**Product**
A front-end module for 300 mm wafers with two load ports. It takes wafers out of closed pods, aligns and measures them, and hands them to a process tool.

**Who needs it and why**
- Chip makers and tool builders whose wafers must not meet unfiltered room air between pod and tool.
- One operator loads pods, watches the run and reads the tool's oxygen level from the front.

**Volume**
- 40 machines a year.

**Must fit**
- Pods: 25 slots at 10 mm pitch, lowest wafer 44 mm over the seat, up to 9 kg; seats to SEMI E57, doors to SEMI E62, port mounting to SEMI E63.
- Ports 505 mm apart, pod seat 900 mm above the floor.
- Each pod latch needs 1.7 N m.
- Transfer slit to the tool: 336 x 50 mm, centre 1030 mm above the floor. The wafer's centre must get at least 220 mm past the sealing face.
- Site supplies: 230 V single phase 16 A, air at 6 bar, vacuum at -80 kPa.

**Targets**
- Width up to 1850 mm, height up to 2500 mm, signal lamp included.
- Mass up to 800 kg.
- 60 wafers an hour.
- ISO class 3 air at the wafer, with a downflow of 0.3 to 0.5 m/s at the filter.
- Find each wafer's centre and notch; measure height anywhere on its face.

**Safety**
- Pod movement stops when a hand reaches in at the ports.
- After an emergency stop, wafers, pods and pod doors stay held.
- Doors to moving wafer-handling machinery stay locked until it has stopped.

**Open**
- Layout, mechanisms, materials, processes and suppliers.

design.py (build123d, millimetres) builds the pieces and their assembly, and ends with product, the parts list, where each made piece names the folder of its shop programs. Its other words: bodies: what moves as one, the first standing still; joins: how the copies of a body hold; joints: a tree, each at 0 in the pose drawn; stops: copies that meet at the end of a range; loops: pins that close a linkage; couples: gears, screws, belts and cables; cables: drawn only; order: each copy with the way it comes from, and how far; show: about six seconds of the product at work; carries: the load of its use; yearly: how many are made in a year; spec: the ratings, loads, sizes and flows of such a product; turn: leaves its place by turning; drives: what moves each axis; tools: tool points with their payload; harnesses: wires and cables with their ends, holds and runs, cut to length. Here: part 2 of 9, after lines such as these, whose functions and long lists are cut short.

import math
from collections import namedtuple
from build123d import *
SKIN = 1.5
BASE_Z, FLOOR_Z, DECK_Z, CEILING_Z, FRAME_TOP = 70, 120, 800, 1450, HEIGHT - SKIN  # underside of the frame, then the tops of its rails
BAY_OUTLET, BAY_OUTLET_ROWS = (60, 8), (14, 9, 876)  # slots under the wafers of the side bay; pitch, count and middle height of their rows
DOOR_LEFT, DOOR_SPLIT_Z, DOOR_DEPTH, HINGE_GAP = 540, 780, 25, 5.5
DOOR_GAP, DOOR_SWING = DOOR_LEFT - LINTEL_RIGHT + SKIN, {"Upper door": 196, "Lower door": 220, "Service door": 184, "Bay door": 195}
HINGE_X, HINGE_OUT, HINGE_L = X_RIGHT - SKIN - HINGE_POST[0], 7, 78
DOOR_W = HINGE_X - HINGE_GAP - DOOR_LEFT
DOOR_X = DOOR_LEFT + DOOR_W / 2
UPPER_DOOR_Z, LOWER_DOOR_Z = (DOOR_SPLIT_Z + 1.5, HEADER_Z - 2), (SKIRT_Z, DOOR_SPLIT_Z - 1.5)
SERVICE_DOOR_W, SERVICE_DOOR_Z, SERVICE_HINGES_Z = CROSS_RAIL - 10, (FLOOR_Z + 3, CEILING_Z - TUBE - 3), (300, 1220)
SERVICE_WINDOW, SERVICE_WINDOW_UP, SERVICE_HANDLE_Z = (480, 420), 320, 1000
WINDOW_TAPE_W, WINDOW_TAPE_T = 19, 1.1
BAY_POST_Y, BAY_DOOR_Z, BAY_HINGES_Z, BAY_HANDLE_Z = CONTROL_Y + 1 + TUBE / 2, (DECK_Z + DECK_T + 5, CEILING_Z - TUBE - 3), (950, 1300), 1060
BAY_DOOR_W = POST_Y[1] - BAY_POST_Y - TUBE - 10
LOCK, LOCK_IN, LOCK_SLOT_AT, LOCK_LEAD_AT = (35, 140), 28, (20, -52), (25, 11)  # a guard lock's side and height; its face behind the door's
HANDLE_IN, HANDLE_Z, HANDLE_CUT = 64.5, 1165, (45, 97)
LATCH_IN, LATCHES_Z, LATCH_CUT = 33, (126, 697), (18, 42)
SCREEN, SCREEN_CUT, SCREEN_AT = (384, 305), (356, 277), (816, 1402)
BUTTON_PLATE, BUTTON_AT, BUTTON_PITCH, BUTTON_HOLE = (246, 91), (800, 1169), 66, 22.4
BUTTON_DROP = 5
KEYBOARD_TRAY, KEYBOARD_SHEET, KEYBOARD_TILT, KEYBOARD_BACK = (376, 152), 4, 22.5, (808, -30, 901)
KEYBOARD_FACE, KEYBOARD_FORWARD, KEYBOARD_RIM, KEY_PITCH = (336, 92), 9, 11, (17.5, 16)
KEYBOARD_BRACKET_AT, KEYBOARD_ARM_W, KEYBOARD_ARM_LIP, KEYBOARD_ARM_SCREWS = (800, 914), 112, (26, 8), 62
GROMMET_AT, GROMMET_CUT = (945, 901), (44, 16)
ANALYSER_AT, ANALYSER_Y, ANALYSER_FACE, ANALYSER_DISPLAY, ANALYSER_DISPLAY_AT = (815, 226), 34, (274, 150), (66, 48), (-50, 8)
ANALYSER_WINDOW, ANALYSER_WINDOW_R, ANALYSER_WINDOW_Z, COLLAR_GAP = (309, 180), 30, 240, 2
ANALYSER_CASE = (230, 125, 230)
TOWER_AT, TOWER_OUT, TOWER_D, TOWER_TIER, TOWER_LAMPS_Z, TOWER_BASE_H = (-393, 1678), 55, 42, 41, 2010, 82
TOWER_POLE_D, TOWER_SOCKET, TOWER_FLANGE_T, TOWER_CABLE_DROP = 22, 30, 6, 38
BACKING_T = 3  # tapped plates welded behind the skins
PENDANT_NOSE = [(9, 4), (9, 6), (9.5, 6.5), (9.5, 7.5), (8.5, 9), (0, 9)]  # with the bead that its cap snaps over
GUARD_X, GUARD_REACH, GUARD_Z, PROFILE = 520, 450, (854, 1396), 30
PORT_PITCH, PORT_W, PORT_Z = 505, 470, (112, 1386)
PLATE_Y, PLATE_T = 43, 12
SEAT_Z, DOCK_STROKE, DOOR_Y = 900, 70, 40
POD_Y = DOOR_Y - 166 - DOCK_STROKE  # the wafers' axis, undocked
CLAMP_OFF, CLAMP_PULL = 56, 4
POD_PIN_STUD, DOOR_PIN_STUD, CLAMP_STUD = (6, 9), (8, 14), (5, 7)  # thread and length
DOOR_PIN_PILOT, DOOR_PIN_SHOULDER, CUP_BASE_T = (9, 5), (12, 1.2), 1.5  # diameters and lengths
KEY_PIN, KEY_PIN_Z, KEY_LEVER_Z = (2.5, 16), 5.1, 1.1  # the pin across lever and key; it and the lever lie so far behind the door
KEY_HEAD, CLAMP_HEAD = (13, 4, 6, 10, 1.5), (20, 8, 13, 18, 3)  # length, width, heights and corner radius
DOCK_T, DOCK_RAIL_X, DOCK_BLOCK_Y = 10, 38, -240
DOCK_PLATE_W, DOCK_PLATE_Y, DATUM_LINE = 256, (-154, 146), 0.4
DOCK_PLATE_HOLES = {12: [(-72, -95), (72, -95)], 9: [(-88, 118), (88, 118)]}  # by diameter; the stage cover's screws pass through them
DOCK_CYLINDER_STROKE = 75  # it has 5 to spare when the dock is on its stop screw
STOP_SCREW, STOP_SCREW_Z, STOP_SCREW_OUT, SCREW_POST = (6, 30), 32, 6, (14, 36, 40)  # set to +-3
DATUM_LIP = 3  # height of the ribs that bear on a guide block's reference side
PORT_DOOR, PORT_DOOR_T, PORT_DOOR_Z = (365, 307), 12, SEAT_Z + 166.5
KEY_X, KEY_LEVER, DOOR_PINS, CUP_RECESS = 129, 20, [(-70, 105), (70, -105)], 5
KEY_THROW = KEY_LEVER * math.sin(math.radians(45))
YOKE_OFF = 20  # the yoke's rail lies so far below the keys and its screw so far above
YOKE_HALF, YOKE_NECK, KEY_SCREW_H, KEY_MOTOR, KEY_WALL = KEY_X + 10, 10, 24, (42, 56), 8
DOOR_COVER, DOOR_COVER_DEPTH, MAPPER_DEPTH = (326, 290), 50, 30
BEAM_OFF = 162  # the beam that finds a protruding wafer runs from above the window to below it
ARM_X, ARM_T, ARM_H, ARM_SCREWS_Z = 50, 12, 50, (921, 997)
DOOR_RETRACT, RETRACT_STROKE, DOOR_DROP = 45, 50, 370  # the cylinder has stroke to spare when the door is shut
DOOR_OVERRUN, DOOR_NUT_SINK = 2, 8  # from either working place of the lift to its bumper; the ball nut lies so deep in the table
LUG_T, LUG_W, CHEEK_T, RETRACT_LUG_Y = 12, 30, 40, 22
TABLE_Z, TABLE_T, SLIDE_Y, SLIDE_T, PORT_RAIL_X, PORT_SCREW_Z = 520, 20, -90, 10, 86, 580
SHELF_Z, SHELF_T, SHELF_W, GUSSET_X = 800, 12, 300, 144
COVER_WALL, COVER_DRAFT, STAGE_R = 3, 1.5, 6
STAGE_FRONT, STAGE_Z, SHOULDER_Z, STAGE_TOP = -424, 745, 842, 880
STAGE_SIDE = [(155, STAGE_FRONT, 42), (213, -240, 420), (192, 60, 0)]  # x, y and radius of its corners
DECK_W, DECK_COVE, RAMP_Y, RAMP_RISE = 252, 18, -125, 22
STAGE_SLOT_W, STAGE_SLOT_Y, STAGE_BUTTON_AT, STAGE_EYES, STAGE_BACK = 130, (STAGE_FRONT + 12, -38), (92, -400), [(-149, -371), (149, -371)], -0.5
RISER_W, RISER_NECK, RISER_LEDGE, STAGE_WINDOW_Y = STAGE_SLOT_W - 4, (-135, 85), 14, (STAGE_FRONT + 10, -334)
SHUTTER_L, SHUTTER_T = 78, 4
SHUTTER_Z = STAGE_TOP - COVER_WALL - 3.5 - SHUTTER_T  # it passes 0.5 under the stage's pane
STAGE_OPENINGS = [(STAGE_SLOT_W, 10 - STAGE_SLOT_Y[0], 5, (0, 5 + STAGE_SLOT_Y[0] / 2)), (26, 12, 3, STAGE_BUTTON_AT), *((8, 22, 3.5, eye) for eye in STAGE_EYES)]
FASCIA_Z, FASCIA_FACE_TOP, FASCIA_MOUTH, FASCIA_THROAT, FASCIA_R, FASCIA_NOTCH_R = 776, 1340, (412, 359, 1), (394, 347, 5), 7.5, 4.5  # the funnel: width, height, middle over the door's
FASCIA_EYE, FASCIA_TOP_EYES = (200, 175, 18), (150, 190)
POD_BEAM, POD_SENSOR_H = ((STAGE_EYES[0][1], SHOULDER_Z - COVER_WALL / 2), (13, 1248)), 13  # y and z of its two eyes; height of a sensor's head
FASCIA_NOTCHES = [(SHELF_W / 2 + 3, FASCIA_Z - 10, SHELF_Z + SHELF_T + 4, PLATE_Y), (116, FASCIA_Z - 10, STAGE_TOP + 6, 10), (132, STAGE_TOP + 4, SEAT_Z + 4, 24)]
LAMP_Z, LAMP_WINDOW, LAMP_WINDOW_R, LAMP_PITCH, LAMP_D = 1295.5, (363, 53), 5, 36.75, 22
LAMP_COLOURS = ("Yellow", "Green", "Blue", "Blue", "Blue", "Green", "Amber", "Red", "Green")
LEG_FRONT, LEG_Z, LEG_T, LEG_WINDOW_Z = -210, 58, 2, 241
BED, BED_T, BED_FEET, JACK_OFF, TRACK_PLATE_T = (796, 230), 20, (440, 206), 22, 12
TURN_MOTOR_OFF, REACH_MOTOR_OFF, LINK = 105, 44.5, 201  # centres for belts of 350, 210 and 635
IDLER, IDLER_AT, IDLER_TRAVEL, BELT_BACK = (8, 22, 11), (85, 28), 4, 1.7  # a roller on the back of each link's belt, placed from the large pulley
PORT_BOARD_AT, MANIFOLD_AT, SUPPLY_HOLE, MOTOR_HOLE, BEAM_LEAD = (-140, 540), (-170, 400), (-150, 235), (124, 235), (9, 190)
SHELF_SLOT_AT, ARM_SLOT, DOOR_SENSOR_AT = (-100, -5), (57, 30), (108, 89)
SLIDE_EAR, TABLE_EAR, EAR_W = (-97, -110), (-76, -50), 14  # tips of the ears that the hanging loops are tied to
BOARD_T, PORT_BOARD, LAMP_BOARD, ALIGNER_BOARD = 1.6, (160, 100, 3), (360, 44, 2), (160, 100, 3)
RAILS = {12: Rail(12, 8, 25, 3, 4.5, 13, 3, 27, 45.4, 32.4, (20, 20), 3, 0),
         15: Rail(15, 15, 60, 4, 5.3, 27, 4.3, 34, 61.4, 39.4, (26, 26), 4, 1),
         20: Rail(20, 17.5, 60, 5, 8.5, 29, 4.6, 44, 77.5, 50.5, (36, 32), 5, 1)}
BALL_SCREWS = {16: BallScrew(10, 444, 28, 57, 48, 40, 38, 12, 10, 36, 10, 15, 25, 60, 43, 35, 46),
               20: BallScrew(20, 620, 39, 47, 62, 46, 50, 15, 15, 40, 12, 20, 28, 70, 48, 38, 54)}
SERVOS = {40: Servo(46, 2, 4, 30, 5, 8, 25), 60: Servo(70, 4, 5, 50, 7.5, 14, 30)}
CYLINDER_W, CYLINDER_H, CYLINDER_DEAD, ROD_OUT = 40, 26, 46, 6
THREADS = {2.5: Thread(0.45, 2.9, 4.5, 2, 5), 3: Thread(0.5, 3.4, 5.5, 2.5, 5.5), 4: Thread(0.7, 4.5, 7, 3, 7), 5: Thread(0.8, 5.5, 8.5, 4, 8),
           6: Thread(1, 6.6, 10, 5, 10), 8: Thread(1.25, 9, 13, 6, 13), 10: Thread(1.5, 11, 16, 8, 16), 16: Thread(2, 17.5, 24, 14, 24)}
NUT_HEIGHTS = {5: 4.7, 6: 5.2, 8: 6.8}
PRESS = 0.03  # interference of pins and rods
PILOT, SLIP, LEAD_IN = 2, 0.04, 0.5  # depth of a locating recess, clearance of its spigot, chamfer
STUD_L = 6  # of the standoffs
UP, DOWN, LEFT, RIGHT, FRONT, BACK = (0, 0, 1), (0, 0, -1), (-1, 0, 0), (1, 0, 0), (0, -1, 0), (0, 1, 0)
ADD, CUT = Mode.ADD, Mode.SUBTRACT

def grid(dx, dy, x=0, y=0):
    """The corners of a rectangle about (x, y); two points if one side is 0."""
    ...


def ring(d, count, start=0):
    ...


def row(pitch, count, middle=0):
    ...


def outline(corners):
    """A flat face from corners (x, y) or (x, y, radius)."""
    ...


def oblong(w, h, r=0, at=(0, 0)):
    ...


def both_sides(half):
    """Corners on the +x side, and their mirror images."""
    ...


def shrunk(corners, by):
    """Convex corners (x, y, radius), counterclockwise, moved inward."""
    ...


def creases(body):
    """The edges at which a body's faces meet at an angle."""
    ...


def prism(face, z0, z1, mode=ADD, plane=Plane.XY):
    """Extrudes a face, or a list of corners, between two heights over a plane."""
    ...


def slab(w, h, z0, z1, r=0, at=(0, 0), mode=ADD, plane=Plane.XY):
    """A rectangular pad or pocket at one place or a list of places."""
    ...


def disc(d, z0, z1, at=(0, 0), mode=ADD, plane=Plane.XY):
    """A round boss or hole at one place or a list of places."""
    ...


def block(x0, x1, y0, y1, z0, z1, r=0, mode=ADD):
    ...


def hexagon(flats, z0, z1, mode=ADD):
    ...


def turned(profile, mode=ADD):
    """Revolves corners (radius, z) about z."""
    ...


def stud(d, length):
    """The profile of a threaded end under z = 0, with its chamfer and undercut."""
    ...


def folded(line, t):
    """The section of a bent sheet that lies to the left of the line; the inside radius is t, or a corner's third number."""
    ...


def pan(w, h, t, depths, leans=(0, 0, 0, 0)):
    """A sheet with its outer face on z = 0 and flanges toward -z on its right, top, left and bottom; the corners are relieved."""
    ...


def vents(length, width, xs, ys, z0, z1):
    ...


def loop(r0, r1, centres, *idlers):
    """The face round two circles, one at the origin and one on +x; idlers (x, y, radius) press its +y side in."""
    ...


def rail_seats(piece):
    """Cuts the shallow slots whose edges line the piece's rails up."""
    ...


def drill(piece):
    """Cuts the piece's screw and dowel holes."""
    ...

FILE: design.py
# ---- Pieces: doors and what they carry


def make_upper_door():
    # Carries the lower screen, the buttons and the keyboard
    z = sum(UPPER_DOOR_Z) / 2
    with BuildPart() as part:
        pan(DOOR_W, UPPER_DOOR_Z[1] - UPPER_DOOR_Z[0], SKIN, [DOOR_DEPTH] * 4)
        slab(*SCREEN_CUT, -SKIN, 0, 2, (SCREEN_AT[0] - DOOR_X, SCREEN_AT[1] - z), CUT)
        slab(*HANDLE_CUT, -SKIN, 0, 3, (HANDLE_IN - DOOR_W / 2, HANDLE_Z - z), CUT)
        disc(BUTTON_HOLE, -SKIN, 0, [(x, BUTTON_AT[1] - BUTTON_DROP - z) for x in row(BUTTON_PITCH, 3, BUTTON_AT[0] - DOOR_X)], CUT)
        slab(*GROMMET_CUT, -SKIN, 0, 7, (GROMMET_AT[0] - DOOR_X, GROMMET_AT[1] - z), CUT)
        drill("Upper door")
    return part.part


def make_lower_door():
    # With the opening through which the oxygen analyser is read
    z = sum(LOWER_DOOR_Z) / 2
    with BuildPart() as part:
        pan(DOOR_W, LOWER_DOOR_Z[1] - LOWER_DOOR_Z[0], SKIN, [DOOR_DEPTH] * 4)
        slab(*ANALYSER_WINDOW, -SKIN, 0, ANALYSER_WINDOW_R, (ANALYSER_AT[0] - DOOR_X, ANALYSER_WINDOW_Z - z), CUT)
        slab(*LATCH_CUT, -SKIN, 0, 3, [(LATCH_IN - DOOR_W / 2, latch - z) for latch in LATCHES_Z], CUT)
        drill("Lower door")
    return part.part


def make_service_door():
    # Opens the robot's chamber on the left
    with BuildPart() as part:
        pan(SERVICE_DOOR_W, SERVICE_DOOR_Z[1] - SERVICE_DOOR_Z[0], SKIN, [DOOR_DEPTH] * 4)
        slab(*SERVICE_WINDOW, -SKIN, 0, 30, (0, SERVICE_WINDOW_UP), CUT)
        slab(*HANDLE_CUT, -SKIN, 0, 3, (HANDLE_IN - SERVICE_DOOR_W / 2, SERVICE_HANDLE_Z - sum(SERVICE_DOOR_Z) / 2), CUT)
        drill("Service door")
    return part.part


def make_service_window():
    # Pane behind the service door's opening
    with BuildPart() as part:
        slab(SERVICE_WINDOW[0] + 50, SERVICE_WINDOW[1] + 50, -5, 0, 10)
    return part.part


def make_window_tape():
    # Seals the pane, and lets it grow with the heat
    w, h = (size + 6 for size in SERVICE_WINDOW)
    with BuildPart() as part:
        slab(w + 2 * WINDOW_TAPE_W, h + 2 * WINDOW_TAPE_W, -WINDOW_TAPE_T, 0, 7)
        slab(w, h, -WINDOW_TAPE_T, 0, mode=CUT)
    return part.part


def make_bay_door():
    # Opens the side bay on the right, and lets its air out under the wafers
    (pitch, count, z), middle = BAY_OUTLET_ROWS, sum(BAY_DOOR_Z) / 2
    with BuildPart() as part:
        pan(BAY_DOOR_W, BAY_DOOR_Z[1] - BAY_DOOR_Z[0], SKIN, [DOOR_DEPTH] * 4)
        vents(*BAY_OUTLET, row(70, 8), row(pitch, count, z + pitch - middle), -SKIN, 0)
        slab(*HANDLE_CUT, -SKIN, 0, 3, (HANDLE_IN - BAY_DOOR_W / 2, BAY_HANDLE_Z - middle), CUT)
        drill("Bay door")
    return part.part


def make_latch_keeper():
    # The latch's tongue turns in behind it
    with BuildPart() as part:
        prism(folded([(0, 26), (0, 0), (20, 0)], 2), -20, 20)
    return part.part


def make_hinge_frame_leaf():
    with BuildPart() as part:
        block(-2, 0, 0, 57, -HINGE_L / 2, HINGE_L / 2)
        disc(12, -HINGE_L / 2, HINGE_L / 2)
        for z in row(0.4 * HINGE_L, 2):
            disc(12.6, z - HINGE_L / 10, z + HINGE_L / 10, mode=CUT)
        disc(6, -HINGE_L / 2, HINGE_L / 2)
        disc(10, -2, 0, grid(0, 50, HINGE_OUT + 14), CUT, Plane.YZ)
        drill("Hinge frame leaf")
    return part.part


def make_hinge_door_leaf():
    with BuildPart() as part:
        block(-HINGE_GAP, -2.5, 0, HINGE_OUT + 22, -HINGE_L / 2, HINGE_L / 2)
        disc(12.6, -HINGE_L / 2, HINGE_L / 2, mode=CUT)
        for z in row(0.4 * HINGE_L, 2):
            disc(12, z - HINGE_L / 10 + 0.05, z + HINGE_L / 10 - 0.05)
            block(-HINGE_GAP, -2.5, 0, 8, z - HINGE_L / 10 + 0.05, z + HINGE_L / 10 - 0.05)
        disc(6.1, -HINGE_L / 2, HINGE_L / 2, mode=CUT)
        drill("Hinge door leaf")
    return part.part


def latch_case(cut, recess):
    """A flush housing, whose spring claws catch behind the door's sheet."""
    slab(cut[0] + 5, cut[1] + 6, 0, 2, 4)
    slab(cut[0] - 0.2, cut[1] - 0.2, -26, 0, 3)
    for side in (-1, 1):
        prism([(side * (cut[1] / 2 - 1), -SKIN), (side * (cut[1] / 2 + 0.5), -SKIN), (side * (cut[1] / 2 - 1), -12)], -4, 4, plane=Plane.YZ)
    slab(cut[0] - 5, cut[1] - 6, -recess, 2, 2, mode=CUT)
    disc(8.1, -26, 0, mode=CUT)


def latch_cam(cut, recess):
    """Grip and spindle."""
    slab(9, cut[1] * 0.28, 0.05 - recess, 1.5, 4.4)
    disc(8, -29, 0.05 - recess)
    disc(14, -29, -26.05)


def make_handle_case():
    with BuildPart() as part:
        latch_case(HANDLE_CUT, 20)
    return part.part


def make_handle_cam():
    with BuildPart() as part:
        latch_cam(HANDLE_CUT, 20)
        drill("Handle cam")
    return part.part


def make_handle_tongue():
    with BuildPart() as part:
        block(2 - HANDLE_IN, 8, -8, 8, 0, 3, 6)
        drill("Handle tongue")
    return part.part


def make_latch_case():
    with BuildPart() as part:
        latch_case(LATCH_CUT, 6)
    return part.part


def make_latch_cam():
    with BuildPart() as part:
        latch_cam(LATCH_CUT, 6)
        drill("Latch cam")
    return part.part


def make_latch_tongue():
    with BuildPart() as part:
        block(2 - LATCH_IN, 8, -8, 8, 0, 3, 6)
        drill("Latch tongue")
    return part.part


def make_door_switch():
    with BuildPart() as part:
        slab(20, 18, -18, 18, 2)
        drill("Door switch")
    return part.part


def make_door_magnet():
    with BuildPart() as part:
        slab(13, 18, -18, 18, 2)
        drill("Door magnet")
    return part.part


def make_guard_lock():
    # Its back lies on x = 0, and the tongue comes in along +y
    with BuildPart() as part:
        block(0, LOCK[0], 0, LOCK[0], -LOCK[1] / 2, LOCK[1] / 2, 2)
        slab(7, 20, -22, 0, 0, LOCK_SLOT_AT, CUT, Plane.XZ)
        drill("Guard lock")
    return part.part


def make_lock_tongue():
    # It stands about its lock's origin
    x, z = LOCK_SLOT_AT
    with BuildPart() as part:
        block(DOOR_GAP + SKIN, x + 1.5, 6 - LOCK_IN, -4, z - 18, z + 18, 1)
        block(x - 1.5, x + 1.5, -5, 18, z - 8, z + 8)
        slab(7, 8, x - 2, x + 2, 1, (11, z), CUT, Plane.YZ)  # for the bolt
        drill("Lock tongue")
    return part.part


def make_screen_case():
    with BuildPart() as part:
        slab(*SCREEN, 0, 10, 4)
        chamfer(part.edges().group_by(Axis.Z)[-1], 1.5)
        slab(SCREEN_CUT[0] - 2, SCREEN_CUT[1] - 2, -22, 0, 3)
        slab(300, 180, -42, -22, 6, (0, 30))
        slab(308, 231, 8, 10, mode=CUT)
        drill("Screen case")
    return part.part


def make_screen_glass():
    with BuildPart() as part:
        slab(305.5, 228.5, 8, 9.5)
    return part.part


def make_button_plate():
    # Brushed plate under the three controls
    with BuildPart() as part:
        slab(*BUTTON_PLATE, 0, 1, 14)
        disc(BUTTON_HOLE, 0, 1, [(x, -BUTTON_DROP) for x in row(BUTTON_PITCH, 3)], CUT)
    return part.part


def make_stop_button():
    with BuildPart() as part:
        turned([(0, -20), (11, -20), (11, 0), (14, 0), (14, 8), (10, 8), (10, 16), (16, 16), (16, 27, 4), (0, 29)])
    return part.part


def make_stop_shroud():
    with BuildPart() as part:
        turned([(0, 0), (23, 0), (25, 30), (0, 30)])
        slab(24, 12, 0, 30, 2, (0, 25))  # lug above, tab below
        slab(8, 16, 26, 30, 3, (0, -28))
        turned([(0, 0), (BUTTON_HOLE / 2, 0), (BUTTON_HOLE / 2, 2), (21, 2), (23, 30), (0, 30)], CUT)
    return part.part


def make_reset_button():
    with BuildPart() as part:
        turned([(0, -20), (11, -20), (11, 0), (15, 0), (15, 8, 1), (12, 8), (12, 12, 2), (0, 12)])
    return part.part


def make_selector_switch():
    with BuildPart() as part:
        turned([(0, -20), (11, -20), (11, 0), (15, 0), (15, 8, 1), (12, 8), (12, 12), (0, 12)])
        slab(32, 7, 12, 26, 3, plane=Plane.XY.rotated((0, 0, 45)))
    return part.part


def make_contact_block():
    with BuildPart() as part:
        disc(30, -8, 0)
        slab(30, 40, -52, -8, 2)
        disc(22, -21, 0, mode=CUT)
    return part.part


def make_pendant_socket():
    with BuildPart() as part:
        turned([(0, -22), (11, -22), (11, 0), (17, 0), (17, 4, 1), *PENDANT_NOSE])
    return part.part


def make_pendant_socket_cap():
    with BuildPart() as part:
        turned([(11, 4), (11, 13, 2), (0, 13), *PENDANT_NOSE[::-1]])
        slab(7, 26, 9.5, 12, 3, (0, 20), plane=Plane.XY.rotated((0, 0, 15)))
    return part.part


def make_panel_nut():
    with BuildPart() as part:
        hexagon(27, -5, 0)
        disc(22, -5, 0, mode=CUT)
    return part.part


def make_keyboard_backing():
    # Stiffens the upper door behind the keyboard's bracket, and takes its screws
    with BuildPart() as part:
        slab(200, 230, 0, BACKING_T, 5)
        drill("Keyboard backing")
    return part.part


def make_keyboard_bracket():
    # Angle on the upper door
    with BuildPart() as part:
        prism(folded([(-26, 0), (0, 0), (0, 28)], KEYBOARD_SHEET), -62, 62, plane=Plane.YZ)
        fillet(part.edges().group_by(SortBy.LENGTH)[0], 6)
        drill("Keyboard bracket")
    return part.part


def keyboard_arm_section():
    """Level under the bracket, then a step down to the lip under the back of the tray."""
    tilt, (length, t), step = math.radians(KEYBOARD_TILT), KEYBOARD_ARM_LIP, -27
    c, s = math.cos(tilt), math.sin(tilt)
    y, z = KEYBOARD_BACK[1] + KEYBOARD_SHEET * s - length * c, KEYBOARD_BACK[2] - KEYBOARD_BRACKET_AT[1] - KEYBOARD_SHEET * c - length * s
    return [(-2, 0), (step, 0), (step, z + (step - y) * s / c), (y, z), (y + t * s, z - t * c), (-2, z + ((-2 - y) * s - t) / c)]


def make_keyboard_arm():
    # Solid, so that the tray bears a person who leans on it
    with BuildPart() as part:
        prism(keyboard_arm_section(), -KEYBOARD_ARM_W / 2, KEYBOARD_ARM_W / 2, plane=Plane.YZ)
        drill("Keyboard arm")
    return part.part


def make_keyboard_tray():
    # Sloping plate; the keyboard comes up through it from below
    with BuildPart() as part:
        slab(*KEYBOARD_TRAY, -KEYBOARD_SHEET, 0, 8)
        slab(KEYBOARD_FACE[0] + 0.6, KEYBOARD_FACE[1] + 0.6, -KEYBOARD_SHEET, 0, 3, (0, -KEYBOARD_FORWARD), CUT)
        drill("Keyboard tray")
    return part.part


def make_keyboard():
    (w, h), pitch, lines, under = KEYBOARD_FACE, KEY_PITCH[0], row(KEY_PITCH[1], 5)[::-1], -KEYBOARD_SHEET
    runs = ((0, 14, -25), (1, 12, -31), (2, 12, -29), (3, 13, -33), (4, 2, -121), (4, 5, 54))  # line, keys, middle
    keys = [(-156, y) for y in lines] + [(x, lines[line]) for line, count, middle in runs for x in row(pitch, count, middle)]
    ball = (131, -17)
    with BuildPart() as part:
        slab(w, h, under, 3, 3)
        slab(w + 2 * KEYBOARD_RIM, h + 2 * KEYBOARD_RIM, under - 4, under, 5)
        slab(w, h, -22, under - 4, 3)
        slab(12.5, 12, 3, 5, 2.5, keys + grid(21, 0, ball[0], lines[0]))
        slab(102, 12, 3, 5, 2.5, (-47, lines[4]))  # space bar
        slab(12.5, 12 + KEY_PITCH[1], 3, 5, 2.5, (89, KEY_PITCH[1] / 2))  # enter
        disc(36, 3, 5.5, ball)
        chamfer(part.edges().group_by(Axis.Z)[-1], 1.5)
        with Locations((*ball, -1)):
            Sphere(12.5, arc_size1=0, align=None)
        drill("Keyboard")
    return part.part


def make_door_grommet():
    with BuildPart() as part:
        slab(GROMMET_CUT[0] + 8, GROMMET_CUT[1] + 8, 0, 2.5, 11)
        slab(*GROMMET_CUT, -SKIN, 0, 7)
        slab(GROMMET_CUT[0] + 1.6, GROMMET_CUT[1] + 1.6, -SKIN - 2, -SKIN, 7.8)
        disc(5, -4, 3, mode=CUT)
    return part.part


def make_analyser_bracket():
    # Stands on the cabinet's floor behind the lower door
    with BuildPart() as part:
        prism(folded([(0, 222), (0, 0), (200, 0)], 3), -170, 170, plane=Plane.YZ)
        slab(ANALYSER_CASE[0] + 2, ANALYSER_CASE[1] + 2, -3, 0, 2, (0, ANALYSER_AT[1] - FLOOR_Z - SKIN), CUT, Plane.XZ)
        drill("Analyser bracket")
    return part.part


def make_analyser_collar():
    # Half of the well between the analyser and the lower door's opening; it keeps fingers out of the mains compartment
    (x, y), r = (size / 2 + 2 * SKIN for size in ANALYSER_WINDOW), ANALYSER_WINDOW_R
    with BuildPart() as part:
        prism(folded([(0.25, -y), (x, -y, r), (x, y, r), (0.25, y)], SKIN), 0, ANALYSER_Y - SKIN - COLLAR_GAP)
        disc(8, -y, y, (0, ANALYSER_Y / 2), CUT, Plane.XZ)  # holes in the middle of floor and roof
    return part.part


def make_oxygen_analyser():
    keys_x, keys_y, lamps_x = ANALYSER_DISPLAY_AT[0], -40, 10
    with BuildPart() as part:
        slab(*ANALYSER_FACE, 0, 4, 3)
        slab(*ANALYSER_CASE[:2], -ANALYSER_CASE[2], 0, 3)
        slab(*ANALYSER_DISPLAY, 3, 4, 0, ANALYSER_DISPLAY_AT, CUT)
        disc(9, 4, 5.5, [(keys_x + x, keys_y + y) for x, y in grid(30, 0) + grid(0, 16)] + grid(0, 32, lamps_x, -8))
        slab(17, 8, 4, 5.5, 3, grid(68, 0, keys_x, keys_y) + [(lamps_x, keys_y)])
        chamfer(part.edges().group_by(Axis.Z)[-1], 0.8)
        drill("Oxygen analyser")
    return part.part


def make_analyser_display():
    with BuildPart() as part:
        slab(ANALYSER_DISPLAY[0] - 0.2, ANALYSER_DISPLAY[1] - 0.2, 3, 4.5, 0, ANALYSER_DISPLAY_AT)
    return part.part


def make_analyser_flow_meter():
    x = 80
    with BuildPart() as part:
        slab(21, 62, 4, 10, 3, (x, -10))
        disc(15, 10, 21, (x, -30))
    return part.part


def make_analyser_trim():
    with BuildPart() as part:
        slab(ANALYSER_FACE[0], 14, 4, 7, 1, (0, ANALYSER_FACE[1] / 2 - 7))
    return part.part


# ---- Pieces: signal tower and side guard


def make_tower_backing():
    # Takes the screws of the tower's bracket inside the header; its origin is the cable's hole
    with BuildPart() as part:
        slab(80, 130, 0, BACKING_T, 5)
        disc(22, 0, BACKING_T, mode=CUT)
        drill("Tower backing")
    return part.part


def make_tower_bracket():
    waist, tip, top = -48, -80, 20
    plan, point = (Rot(0, 0, -90) * face for face in (loop(32, 19, TOWER_OUT), loop(10, 8, 14)))
    with BuildPart() as part:
        prism(plan, waist, top)
        loft([Pos(0, 0, waist) * plan, Pos(0, 0, tip) * point], ruled=True)
        prism([(34, tip), (34, top - 5, 10), (0, top, 90), (-34, top - 5, 10), (-34, tip)], 0, 2 * TOWER_OUT, Mode.INTERSECT, Plane.XZ)
        block(-40, 40, -2 * TOWER_OUT, -TOWER_FLANGE_T, 0, top, mode=CUT)
        disc(TOWER_POLE_D, -TOWER_SOCKET, 0, (0, -TOWER_OUT), CUT)
        disc(14, -TOWER_CABLE_DROP - 6, 0, (0, -TOWER_OUT), CUT)
        disc(12, 0, TOWER_OUT, (0, -TOWER_CABLE_DROP), CUT, Plane.XZ)
        disc(5, 13, 20, mode=CUT, plane=Plane((0, -TOWER_OUT, -8), z_dir=(1, -1, 0)))  # socket of the pole's set screw
        drill("Tower bracket")
    return part.part


def make_tower_pole():
    top = TOWER_LAMPS_Z - TOWER_BASE_H - TOWER_AT[1]
    with BuildPart() as part:
        disc(TOWER_POLE_D, -TOWER_SOCKET, top)
        disc(TOWER_POLE_D - 4, -TOWER_SOCKET, top, mode=CUT)
    return part.part


def make_tower_base():
    with BuildPart() as part:
        turned([(0, -TOWER_BASE_H), (TOWER_D / 2, -TOWER_BASE_H, 4), (TOWER_D / 2, 0), (0, 0)])
    return part.part


def make_tower_tier():
    with BuildPart() as part:
        disc(TOWER_D - 2, 0, 2)
        disc(TOWER_D, 2, TOWER_TIER)
    return part.part


def make_tower_buzzer():
    with BuildPart() as part:
        turned([(0, 0), (TOWER_D / 2, 0), (TOWER_D / 2, 50, 4), (0, 50)])
    return part.part


def slotted_profile(length):
    """30 x 30 with four slots of 8."""
    slab(PROFILE, PROFILE, -length / 2, length / 2, 2)
    for turn in range(0, 360, 90):
        prism(both_sides([(3.5, 6.5), (8, 11), (8, 12.8), (4, 12.8), (4, 16)]), -length / 2, length / 2, CUT, Plane.XY.rotated((0, 0, turn)))
    disc(5, -length / 2, length / 2, mode=CUT)


def make_guard_front_upright():
    # Carries the area sensor
    with BuildPart() as part:
        slotted_profile(GUARD_Z[1] - GUARD_Z[0])
        drill("Guard front upright")
    return part.part


def make_guard_rear_upright():
    # Screwed to a jamb
    with BuildPart() as part:
        slotted_profile(GUARD_Z[1] - GUARD_Z[0])
        drill("Guard rear upright")
    return part.part


def make_guard_rail():
    # Top and bottom of the side guard
    with BuildPart() as part:
        slotted_profile(GUARD_REACH - 2 * PROFILE)
        drill("Guard rail")
    return part.part


def make_profile_cap():
    with BuildPart() as part:
        slab(PROFILE, PROFILE, 0, 3, 2)
        disc(5.08, -6, 0)
    return part.part


def make_corner_bracket():
    with BuildPart() as part:
        prism([(0, 0), (40, 0), (40, 4), (4, 4, 4), (4, 40), (0, 40)], -10, 10)
        drill("Corner bracket")
    return part.part


def make_area_sensor():
    with BuildPart() as part:
        slab(26, 28, -160, 160, 3)
        slab(2, 14, -145, 145, 0, (-13, 0), CUT)
        drill("Area sensor")
    return part.part


# ---- Pieces: load port


def make_port_plate():
    # Backbone of the port; its origin is the middle of the window
    low, high = TABLE_Z + TABLE_T + RAILS[15].top + SLIDE_T - DOOR_DROP - 6, TABLE_Z + TABLE_T + RAILS[15].top + SLIDE_T + ARM_H + 6
    with BuildPart() as part:
        block(-PORT_W / 2, PORT_W / 2, PORT_Z[0] - PORT_DOOR_Z, PORT_Z[1] - PORT_DOOR_Z, -PLATE_T, 0)
        slab(PORT_DOOR[0] + 4, PORT_DOOR[1] + 4, -PLATE_T, 0, 24, mode=CUT)
        for x, width in ((-ARM_SLOT[0], ARM_SLOT[1]), (ARM_X, ARM_T + 4)):  # ways of the door's arms; the left one carries the cables
            slab(width, high - low, -PLATE_T, 0, 5, (x, (low + high) / 2 - PORT_DOOR_Z), CUT)
        disc(30, -PLATE_T, 0, [(x, z - PORT_DOOR_Z) for x, z in (SUPPLY_HOLE, MOTOR_HOLE)], CUT)  # for cables and hoses
        slab(6, 16, -PLATE_T, 0, 2.2, grid(0, 2 * BEAM_OFF - 4), CUT)  # notches of the wafer beam
        slab(30, 46, -PLATE_T, 6 - PLATE_T, 3.5, grid(0, 2 * BEAM_OFF + 24, 5), CUT)  # pockets of the beam's sensors, and holes for their leads
        disc(13, -PLATE_T, 0, grid(0, 2 * BEAM_LEAD[1], BEAM_LEAD[0]), CUT)
        rail_seats("Port plate")
        drill("Port plate")
    return part.part


def make_port_ledge():
    # Angle on the bulkhead, on which the port stands while it is bolted up
    with BuildPart() as part:
        prism(folded([(0, -52), (0, 0), (-28, 0)], 4), -PORT_W / 2, PORT_W / 2, plane=Plane.YZ)
    return part.part


def make_beam_sensor():
    with BuildPart() as part:
        slab(22, 11, -4, 0, 1, (5, 0))
        drill("Beam sensor")
    return part.part


def fascia_body(inset):
    """The fascia's form, or the room inside it, which runs on past its rim; z = 0 is its face."""
    top, low, half, past = PORT_Z[1] - 1 - PORT_DOOR_Z, FASCIA_Z - PORT_DOOR_Z, PORT_W / 2, 2 * inset
    foot = 8 - 2 * PLATE_Y
    across = both_sides([(half + 2, foot, 0), (half - 2, -8, 0), (half - 10, 0, 0)])
    upright = [(low - 2, foot, 0), (top + 2, foot, 0), (top - 2, -8, 0), (FASCIA_FACE_TOP - PORT_DOOR_Z, 0, 0), (low + 2.5, 0, 0)]
    first, second = (Solid.extrude(plane.offset(-400) * outline(shrunk(corners, FASCIA_R)), plane.z_dir * 800) for plane, corners in ((Plane.XZ, across), (Plane.YZ, upright)))
    form = (first & second).solid().offset_3d([], FASCIA_R - inset).split(Plane.XY.offset(0.5 - PLATE_Y - past))
    throat = [near + (near - far) * past / (PLATE_Y + 2) for near, far in zip(FASCIA_THROAT, FASCIA_MOUTH)]
    funnel = [Pos(0, 0, z) * oblong(w + 2 * inset, h + 2 * inset, FASCIA_R + 1 + inset, (0, up)).outer_wire() for z, (w, h, up) in ((-PLATE_Y - 1 - past, throat), (1, FASCIA_MOUTH))]
    form = form.cut(Solid.make_loft(funnel, True)).solid()
    return form.fillet(FASCIA_R - inset, form.faces().sort_by(Axis.Z)[-1].inner_wires()[0].edges())


def make_port_fascia():
    # Formed frame round the window, with the opening for the lamps
    with BuildPart() as part:
        add(fascia_body(0))
        add(fascia_body(COVER_WALL), mode=CUT)
        slab(*LAMP_WINDOW, -5, 1, LAMP_WINDOW_R, (0, LAMP_Z - PORT_DOOR_Z), CUT)
        for half, low, top, deep in FASCIA_NOTCHES:
            block(-half, half, low - PORT_DOOR_Z, top - PORT_DOOR_Z, -deep, 1, FASCIA_NOTCH_R, CUT)
        drill("Port fascia")
    return part.part


def make_lamp_panel():
    # Mask behind the fascia that holds the nine lenses
    with BuildPart() as part:
        slab(LAMP_WINDOW[0] + 16, LAMP_WINDOW[1] + 16, -3, 0, 4)
        disc(LAMP_D + 0.1, -3, 0, [(x, 0) for x in row(LAMP_PITCH, len(LAMP_COLOURS))], CUT)
    return part.part


def make_lamp_lens():
    # Tinted disc in front of a status lamp
    with BuildPart() as part:
        disc(LAMP_D, -3, 0)
    return part.part


def make_lamp_board():
    # Nine status lamps
    with BuildPart() as part:
        prism(oblong(*LAMP_BOARD), 0, BOARD_T)
        drill("Lamp board")
    return part.part


def make_port_board():
    # Controller of one port: valves, key stepper, sensors and lamps
    with BuildPart() as part:
        prism(oblong(*PORT_BOARD), 0, BOARD_T)
        drill("Port board")
    return part.part

def stage_body(inset):
    """The stage cover's form, or the room inside it: a drafted hull whose shoulders are coved up to the deck and ramp up toward the fascia."""
    top, shoulder, plan = STAGE_TOP - STAGE_Z - inset, SHOULDER_Z - STAGE_Z - inset, both_sides(STAGE_SIDE)
    hull = Solid.make_loft([Pos(0, 0, z) * outline(shrunk(plan, inset + z * math.tan(math.radians(COVER_DRAFT)))).outer_wire() for z in (-2 * inset, top)], True)
    deck = Solid.extrude_taper(Pos(0, 0, shoulder - 1) * oblong(DECK_W - 2 * inset, 600 - 2 * inset, 40 - inset, (0, STAGE_FRONT + 296)), (0, 0, 60), 5)
    air = Solid.make_box(600, 800, 50, Plane((-300, STAGE_FRONT - 50, shoulder))).cut(deck).solid()
    air = air.fillet(DECK_COVE + inset, air.faces().sort_by(Axis.Z)[0].inner_wires()[0].edges())
    ramp = outline([(2 * RAMP_Y, shoulder - RAMP_RISE), (-RAMP_Y, shoulder - RAMP_RISE), (-RAMP_Y, shoulder + 2 * RAMP_RISE)])
    form = hull.cut(air.cut(Solid.extrude(Plane.YZ.offset(-310) * ramp, (620, 0, 0)))).solid()
    for radius, hollow in ((STAGE_R - inset, False), (STAGE_R - COVER_WALL + inset, True)):
        edges = [(edge, edge.bounding_box()) for edge in creases(form)]
        form = form.fillet(radius, [edge for edge, box in edges if box.min.Z > 1 and box.min.Y < 0 and hollow == (abs(box.center().X) < DECK_W / 2 + DECK_COVE and box.center().Y > RAMP_Y and box.min.Z < top - 1)])
    return form


def make_stage_cover():
    # Formed hood over the dock, open below and behind
    top = STAGE_TOP - STAGE_Z
    with BuildPart() as part:
        add(stage_body(0))
        add(stage_body(COVER_WALL), mode=CUT)
        block(-250, 250, STAGE_BACK, 100, 0, top, mode=CUT)
        for w, h, r, at in STAGE_OPENINGS:
            slab(w, h, SHOULDER_Z - STAGE_Z - 8, top, r, at, CUT)
        drill("Stage cover")
    return part.part


def make_stage_window():
    # Smoked pane over the tag reader
    with BuildPart() as part:
        slab(STAGE_SLOT_W + 20, STAGE_WINDOW_Y[1] - STAGE_WINDOW_Y[0], -3, 0, 8)
    return part.part


def make_slot_filler():
    # Closes the rear of the stage cover's slot from below, and stays behind when the cover is drawn off
    with BuildPart() as part:
        prism(both_sides([(STAGE_SLOT_W / 2, STAGE_SLOT_Y[1], 5), (STAGE_SLOT_W / 2, -90, 3), (100, -90, 3), (100, STAGE_BACK, 3)]), 0, COVER_WALL)
        drill("Slot filler")
    return part.part


def make_stage_pan():
    # Closes the stage from below
    with BuildPart() as part:
        prism(both_sides([(148, STAGE_FRONT + 5, 38), (191, -279, 100), (198, LEG_FRONT - 2)]), -SKIN, 0)
        drill("Stage pan")
    return part.part


def make_access_button():
    with BuildPart() as part:
        slab(30, 16, 0, 1.5, 3)
        slab(20, 10, 1.5, 2.5, 2)
        slab(26.08, 12.08, -20, 0, 3.04)
    return part.part


def make_leg_cover():
    # Folded hood over the door's drives
    side = [(166, LEG_FRONT, 20), (206, -100, 60), (197, 1), (PORT_W / 2, 1)]
    with BuildPart() as part:
        prism(folded(both_sides(side)[len(side):] + side, LEG_T), 0, FASCIA_Z + 2 - LEG_Z)
        prism(both_sides([(PORT_W / 2, LEG_FRONT), (PORT_W / 2, -5), (199.5, -5), (199.5, 5)]), STAGE_Z - 1 - LEG_Z, FASCIA_Z, CUT)  # only the flanges rise beside the stage
        block(-PORT_W / 2, PORT_W / 2, -5, 5, 0, PORT_Z[0] - LEG_Z, mode=CUT)
        slab(51, 48, -LEG_FRONT - LEG_T, -LEG_FRONT, 4, (0, LEG_WINDOW_Z - LEG_Z), CUT, Plane.XZ)
        drill("Leg cover")
    return part.part


def make_handoff_sensor():
    with BuildPart() as part:
        slab(72, 68, -18, 0, 3)
    return part.part


def make_port_shelf():
    # Carries the dock
    with BuildPart() as part:
        prism(both_sides([(SHELF_W / 2 - 10, -405, 5), (SHELF_W / 2 + 5, -392, 5), (SHELF_W / 2 + 5, -365, 5), (SHELF_W / 2, -350, 10), (SHELF_W / 2, PLATE_Y)]), 0, SHELF_T)
        slab(24, 60, 0, SHELF_T, 8, SHELF_SLOT_AT, CUT)  # for hoses and cables
        rail_seats("Port shelf")
        drill("Port shelf")
    return part.part


def make_shelf_gusset():
    # Under the shelf
    with BuildPart() as part:
        prism([(0, 0), (-220, 0), (-220, -25, 5), (-25, -160, 5), (0, -160)], -6, 6)
        drill("Shelf gusset")
    return part.part


def rod_lug(y):
    """Hangs under a slide and takes the tip of its cylinder's rod."""
    block(-LUG_W / 2, LUG_W / 2, y, y + LUG_T, 6 - RAILS[15].top, 0)


def datum_lip(edge, y):
    """Hangs under a slide's edge and lines it up on its right guide block."""
    block(DOCK_RAIL_X + RAILS[15].block_w / 2, edge, y - 20, y + 20, -DATUM_LIP, 0)


def make_dock_riser():
    # Rides on the rails and carries the dock plate through the cover's slot; its origin is on the wafers' axis
    h = SEAT_Z - DOCK_T - SHELF_Z - SHELF_T - RAILS[15].top
    with BuildPart() as part:
        block(-RISER_W / 2, RISER_W / 2, *RISER_NECK, 0, h, 4)
        block(-RISER_W / 2, RISER_W / 2, RISER_NECK[0] - RISER_LEDGE, RISER_NECK[1] + RISER_LEDGE, 0, h + SHUTTER_Z - SEAT_Z + DOCK_T, 4)  # ledges of the shutters
        rod_lug(DOCK_BLOCK_Y - ROD_OUT - LUG_T - POD_Y)
        prism(both_sides([(56, -114, 8), (56, 31, 8), (24, 31), (24, 80, 8)]), 8, h, CUT)
        slab(STAGE_SLOT_W, 46, h - 30, h, mode=CUT)  # for the lines of clamp and plungers
        datum_lip(RISER_W / 2, DOCK_BLOCK_Y - POD_Y)
        drill("Dock riser")
    return part.part


def make_dock_shutter():
    # Travels with the riser, and keeps the cover's slot shut in front of it and behind
    with BuildPart() as part:
        slab(RISER_W, SHUTTER_L, 0, SHUTTER_T, 2)
    return part.part


def make_dock_plate():
    # The pod's seat, with its two datum lines engraved; its origin is on the wafers' axis
    half, (front, back), vee = DOCK_PLATE_W / 2, DOCK_PLATE_Y, [(-DATUM_LINE, 0), (0, -DATUM_LINE), (DATUM_LINE, 0)]
    with BuildPart() as part:
        prism(both_sides([(half, front, 35), (half, back, 6)]), -DOCK_T, 0)
        chamfer(part.edges().group_by(Axis.Z)[-1], 1)
        disc(20, -DOCK_T, 0, [(45, 49), (0, -42)], CUT)
        disc(10, -DOCK_T, 0, (0, CLAMP_OFF), CUT)
        for d, spots in DOCK_PLATE_HOLES.items():
            disc(d, -DOCK_T, 0, spots, CUT)
        prism(vee, -half, half, CUT, Plane.YZ)
        prism(vee, -back, -front, CUT, Plane.XZ)
        drill("Dock plate")
    return part.part


def make_pod_pin():
    # Kinematic coupling pin to SEMI E57
    with BuildPart() as part:
        turned([*stud(*POD_PIN_STUD), (8, 0), (8, 1.5), (6, 1.5), (6, 8.5, 10), (1.5, 13, 3), (0, 13)])
        slab(4, 16, 0, 1.5, 0, grid(18, 0), CUT)  # spanner flats
    return part.part


def make_pod_plunger():
    with BuildPart() as part:
        turned([(0, -16), (5, -16), (5, 0), (8, 0), (8, 1), (6, 1), (6, 4, 1.5), (0, 4)])
    return part.part


def make_clamp_cylinder():
    with BuildPart() as part:
        slab(29, 29, -40, 0, 3)
        disc(8.06, -16, 0, mode=CUT)
        disc(8, 0, 26, grid(10, 0, y=-22), plane=Plane.XZ)  # push-in fittings
        disc(4, 16, 26, grid(10, 0, y=-22), CUT, Plane.XZ)
        disc(16, -26 - CLAMP_PULL, -16, mode=CUT)
        drill("Clamp cylinder")
    return part.part


def make_clamp_rod():
    with BuildPart() as part:
        disc(15.94, -26, -16)
        disc(8, -16, DOCK_T - 1)
        drill("Clamp rod")
    return part.part


def make_clamp_bolt():
    # T-bolt that turns in the pod's base and draws it down
    with BuildPart() as part:
        turned([*stud(*CLAMP_STUD), (4, 0), (4, CLAMP_HEAD[2]), (0, CLAMP_HEAD[2])])
        slab(*CLAMP_HEAD)
    return part.part


def make_tag_reader():
    with BuildPart() as part:
        slab(80, 30, 0, 4, 3)
        slab(52, 30, 4, 56, 3)
        drill("Tag reader")
    return part.part


def beam_head():
    """One end of a through-beam on its swivel foot; it looks along +y, 45 degrees up."""
    disc(4, -STUD_L, 0)
    hexagon(8, 0, 3)
    disc(5, 3, POD_SENSOR_H)
    slab(8, 11, -5, 4, 1, plane=Plane((0, 0, POD_SENSOR_H), RIGHT, (0, 1, 1)))


def make_pod_sensor():
    with BuildPart() as part:
        beam_head()
    return part.part


def make_pod_emitter():
    with BuildPart() as part:
        beam_head()
    return part.part


def obstacle_head():
    """One end of a side-view through-beam on its post; it looks along +y."""
    lens = PLATE_Y - FASCIA_EYE[2]
    disc(4, -STUD_L, 0)
    hexagon(8, 0, 3)
    disc(5, 3, lens)
    slab(8, 8, lens - 5, lens + 5, 1)


def make_obstacle_sensor():
    with BuildPart() as part:
        obstacle_head()
    return part.part


def make_obstacle_emitter():
    with BuildPart() as part:
        obstacle_head()
    return part.part


def make_valve_manifold():
    with BuildPart() as part:
        slab(40, 96, 0, 16, 2)
        slab(36, 10, 16, 44, 1, [(0, y) for y in row(12.5, 5)[:2]])
        slab(40, 10.5, 16, 30, 1, [(0, y) for y in row(12.5, 5)[2:]])  # double pilot check blocks
        slab(36, 10, 30, 58, 1, [(0, y) for y in row(12.5, 5)[2:]])
        disc(4, 12, 20, [(y, z) for y in row(12.5, 5) for z in (4.5, 11.5)], CUT, Plane.YZ)
        drill("Valve manifold")
    return part.part


def cylinder_body(stroke, side):
    """Free-mount cylinder, bore 20, lying on z = 0; the rod leaves at x = 0, the hoses toward one side."""
    block(-CYLINDER_DEAD - stroke, 0, -CYLINDER_W / 2, CYLINDER_W / 2, 0, CYLINDER_H, 1)
    disc(20, 15 - CYLINDER_DEAD - stroke, -15, (0, CYLINDER_H / 2), CUT, Plane.YZ)
    disc(10.06, -15, 0, (0, CYLINDER_H / 2), CUT, Plane.YZ)
    back = -CYLINDER_DEAD - stroke
    disc(9, back - 14, back, grid(0, 11, y=CYLINDER_H / 2), plane=Plane.YZ)  # elbow speed controllers
    disc(8.5, *sorted((0, -17 * side)), grid(0, 11, back - 8, CYLINDER_H / 2), plane=Plane.XZ)
    disc(4, *sorted((0, -17 * side)), grid(0, 11, back - 8, CYLINDER_H / 2), CUT, Plane.XZ)


def cylinder_rod(stroke):
    """Rod and piston; the tip is at x = 0."""
    back = 15 - CYLINDER_DEAD - stroke - ROD_OUT
    disc(10, back, 0, plane=Plane.YZ)
    disc(19.94, back, back + 16, plane=Plane.YZ)


def make_dock_cylinder():
    with BuildPart() as part:
        cylinder_body(DOCK_CYLINDER_STROKE, -1)
        drill("Dock cylinder")
    return part.part


def make_dock_rod():
    with BuildPart() as part:
        cylinder_rod(DOCK_CYLINDER_STROKE)
        drill("Dock rod")
    return part.part


def make_retract_cylinder():
    with BuildPart() as part:
        cylinder_body(RETRACT_STROKE, 1)
        drill("Retract cylinder")
    return part.part


def make_retract_rod():
    with BuildPart() as part:
        cylinder_rod(RETRACT_STROKE)
        drill("Retract rod")
    return part.part


def make_stop_post():
    # Holds a stop screw in the way of a cylinder's slide
    with BuildPart() as part:
        slab(*SCREW_POST[:2], 0, SCREW_POST[2])
        drill("Stop post")
    return part.part


def make_stop_screw():
    # Its tip lies on z = 0
    (d, length), nut_z = STOP_SCREW, STOP_SCREW_OUT + SCREW_POST[0]
    with BuildPart() as part:
        turned([(0, 0), (d / 2 - 1, 0), (d / 2, 1), (d / 2, length), (0, length)])
        hexagon(THREADS[d].flats, nut_z, nut_z + NUT_HEIGHTS[d])
        hexagon(d / 2, length - d / 2, length, CUT)
    return part.part


def make_door_lift_cheek():
    # Joins the guide block to the lift table
    with BuildPart() as part:
        block(-35, 35, -28, 24, 0, CHEEK_T)
        block(-35, 35, -28, -RAILS[20].block_w / 2, -DATUM_LIP, 0)  # bears on the block's reference side
        drill("Door lift cheek")
    return part.part


def ear(root, tip, y):
    return [(root, y + EAR_W / 2, 4.5), (tip, y + EAR_W / 2, 2), (tip, y - EAR_W / 2, 2), (root, y - EAR_W / 2, 4.5)]


def make_door_lift_table():
    # Rests on the ball nut and carries the retract slide
    y = PLATE_Y - BALL_SCREWS[16].axis
    edge, wing = PLATE_Y - RAILS[20].top, PORT_RAIL_X + 24
    with BuildPart() as part:
        prism([(60, -180, 6), (60, -90, 20), (wing, -32, 6), (wing, edge), (30, edge, 5), (30, PLATE_Y - 8, 4), (-30, PLATE_Y - 8, 4), (-30, edge, 5), (-60, edge, 6), *ear(-60, *TABLE_EAR), (-60, -180, 6)], 0, TABLE_T)
        slab(28.4, 60, 0, TABLE_T, 14.1, (0, y + 15.8), CUT)
        slab(BALL_SCREWS[16].flange + 24, 60, 0, DOOR_NUT_SINK, 9, (0, y + 8), CUT)  # seat of the nut's flange
        rail_seats("Door lift table")
        drill("Door lift table")
    return part.part


def make_door_motor_bracket():
    # Stands out from the port plate above the ball screw
    with BuildPart() as part:
        block(-35, 35, -24, BALL_SCREWS[16].axis, -12, 0)
        disc(SERVOS[40].spigot + 0.05, -12, 0, mode=CUT)
        drill("Door motor bracket")
    return part.part


def make_door_slide():
    # Carries both door arms and the end of the cable loop
    half = ARM_X + ARM_T / 2 + 3
    with BuildPart() as part:
        prism([(half, -35, 3), (half, 35, 3), (-half, 35, 3), *ear(-half, SLIDE_EAR[0], SLIDE_EAR[1] - SLIDE_Y), (-half, -35, 3)], 0, SLIDE_T)
        rod_lug(RETRACT_LUG_Y)
        datum_lip(half, 0)
        block(ARM_X + ARM_T / 2, half, -30, 30, SLIDE_T, SLIDE_T + DATUM_LIP)  # the right arm bears on it
        drill("Door slide")
    return part.part


def make_door_arm():
    # Passes through the port plate and rises behind it to the door
    top, back = ARM_SCREWS_Z[1] + 8 - TABLE_Z - TABLE_T - RAILS[15].top - SLIDE_T, DOOR_Y + PORT_DOOR_T
    with BuildPart() as part:
        prism([(SLIDE_Y - 35, 0), (back + 62, 0, 12), (back + 62, 2 * ARM_H), (back + 36, top - 90, 50), (back + 36, top, 6), (back, top), (back, top - 90), (back + 7, top - 97, 6.5), (back + 7, ARM_H, 4.5), (SLIDE_Y - 35, ARM_H)], -ARM_T / 2, ARM_T / 2)
        drill("Door arm")
    return part.part


def make_port_door():
    # SEMI E62 door; its face lies on z = 0
    with BuildPart() as part:
        slab(*PORT_DOOR, -PORT_DOOR_T, 0, 22)
        chamfer(part.edges().group_by(Axis.Z)[-1], 1)
        disc(52, -CUP_RECESS, 0, DOOR_PINS, CUT)
        disc(DOOR_PIN_PILOT[0], -PORT_DOOR_T, 0, DOOR_PINS, CUT)
        disc(8, -PORT_DOOR_T, 0, grid(2 * KEY_X, 0), CUT)
        disc(16, -2.1, 0, grid(2 * KEY_X, 0), CUT)
        slab(24, 9, -1, 0, 4, DOOR_SENSOR_AT, CUT)  # seat of the pod-door sensor's window
        disc(6, -PORT_DOOR_T, 0, DOOR_SENSOR_AT, CUT)
        drill("Port door")
    return part.part


def make_door_sensor_window():
    # Flush pane in the door's face
    with BuildPart() as part:
        slab(23.8, 8.8, -1, 0, 3.9)
    return part.part


def make_door_sensor():
    with BuildPart() as part:
        slab(22, 11, 0, 6, 1, (5, 0))
        drill("Door sensor")
    return part.part


def make_door_pin():
    # SEMI E62 registration pin. Its shoulder stands on the door, its collar squeezes the cup by a fifth, and it leads the vacuum into it
    (pilot, pilot_l), (shoulder, h) = DOOR_PIN_PILOT, DOOR_PIN_SHOULDER
    with BuildPart() as part:
        thread = [(r, z - pilot_l) for r, z in stud(*DOOR_PIN_STUD)]
        seat = [(DOOR_PIN_STUD[0] / 2, -pilot_l), ((pilot - SLIP) / 2, LEAD_IN - pilot_l), ((pilot - SLIP) / 2, 0), (shoulder / 2, 0), (shoulder / 2, h)]
        turned([*thread, *seat, (9, h), (9, 3), (4.5, 3), (4.5, CUP_RECESS + 11, 3.5), (0, CUP_RECESS + 11)])
        disc(2.5, -pilot_l - DOOR_PIN_STUD[1], 5, mode=CUT)
        disc(1.5, -5, 5, (0, 4.2), CUT, Plane.XZ)
        slab(4, 18, h, 3, 0, grid(20, 0), CUT)  # spanner flats
        drill("Door pin")
    return part.part


def make_pin_nut():
    with BuildPart() as part:
        hexagon(THREADS[8].flats, 0, NUT_HEIGHTS[8])
        turned([(0, NUT_HEIGHTS[8]), (6.1, NUT_HEIGHTS[8]), (6.1, 9.2, 1), (0, 9.2)])
        disc(8, 0, 9.2, mode=CUT)
    return part.part


def make_suction_cup():
    with BuildPart() as part:
        turned([(DOOR_PIN_SHOULDER[0] / 2, 0), (14, 0), (20, 5), (19, 5.5), (13, CUP_BASE_T), (DOOR_PIN_SHOULDER[0] / 2, CUP_BASE_T)])
    return part.part


def make_push_in_elbow():
    with BuildPart() as part:
        disc(5, -4, 0)
        hexagon(8, 0, 4)
        disc(9, 4, 16)
        disc(8.5, 0, 17, (0, 10.5), plane=Plane.YZ)
        disc(2.5, -4, 11, mode=CUT)
        disc(4, 0, 17, (0, 10.5), CUT, Plane.YZ)
    return part.part


def make_latch_key():
    # SEMI E62 key; z = 0 is the door's face
    with BuildPart() as part:
        turned([(0, -21), (2.6, -21), (2.98, -20.3), (2.98, -2), (7.5, -2), (7.5, 0), (2.5, 0), (2.5, 6), (0, 6)])
        slab(*KEY_HEAD)
        disc(KEY_PIN[0], -3, 3, (0, -PORT_DOOR_T - KEY_PIN_Z), CUT, Plane.YZ)
    return part.part


def make_key_bush():
    with BuildPart() as part:
        turned([(3, -9), (4, -9), (4, 0), (6, 0), (6, 1), (3, 1)])
    return part.part


def make_key_lever():
    # Crank on a latch key
    with BuildPart() as part:
        prism(Rot(0, 0, -135) * loop(9, 5, KEY_LEVER), 0, 8)
        disc(6, 0, 8, mode=CUT)
        disc(4 - PRESS, 0, 8, (-KEY_THROW, -KEY_THROW), CUT)
        drill("Key lever")
    return part.part


def make_lever_pin():
    with BuildPart() as part:
        disc(4, 0, 16)
    return part.part


def make_key_yoke():
    # Sliding plate whose two slots swing both levers
    with BuildPart() as part:
        prism(both_sides([(YOKE_HALF, -YOKE_OFF - 15, 3), (YOKE_HALF, -3, 3), (YOKE_NECK, -3, 1.5), (YOKE_NECK, YOKE_OFF + 15, 3)]), 0, 3)
        slab(4.2, 14, 0, 3, 2, grid(2 * KEY_X, 0, y=-(KEY_LEVER + KEY_THROW) / 2), CUT)
        drill("Key yoke")
    return part.part


def make_key_motor_bracket():
    # Angle inside the door; the yoke's stroke ends on its wall
    half = KEY_MOTOR[0] / 2
    with BuildPart() as part:
        block(-32, 0, -half, half, 0, 5)
        block(-KEY_WALL, 0, -half, half, 0, KEY_SCREW_H + half)
        disc(22.1, -KEY_WALL, 0, (0, KEY_SCREW_H), CUT, Plane.YZ)  # NEMA 17 pilot
        drill("Key motor bracket")
    return part.part


def make_door_cover():
    # Shuts the key drive off from the clean side
    with BuildPart() as part:
        pan(*DOOR_COVER, SKIN, [DOOR_COVER_DEPTH + 1] * 4)
        for x, width in (ARM_SLOT, (-ARM_X, ARM_T + 3)):
            slab(width, 10, -DOOR_COVER_DEPTH - 2, -14, 0, (x, -DOOR_COVER[1] / 2), CUT)
        disc(12, -DOOR_COVER[1] / 2, 0, (0, -MAPPER_DEPTH - SKIN), CUT, Plane.XZ)  # for the mapping sensor's lead
        drill("Door cover")
    return part.part


def make_mapping_sensor():
    with BuildPart() as part:
        slab(50, 24, 0, 23, 2)
        slab(36, 8, 11, 12, 2, (0, 17), CUT, Plane.XZ)
        drill("Mapping sensor")
    return part.part


# ---- Pieces: robot

TURN_PLATE_SCREWS, REACH_PLATE_SCREWS = grid(44, 64), ring(112, 3, 60)
IDLERS_AT = {"Upper arm": IDLER_AT, "Forearm": (LINK - IDLER_AT[0], -IDLER_AT[1])}


def make_track_bed():
    # Carries the track's rails and ball screw
    with BuildPart() as part:
        slab(*BED, 0, BED_T)
        rail_seats("Track bed")
        drill("Track bed")
    return part.part
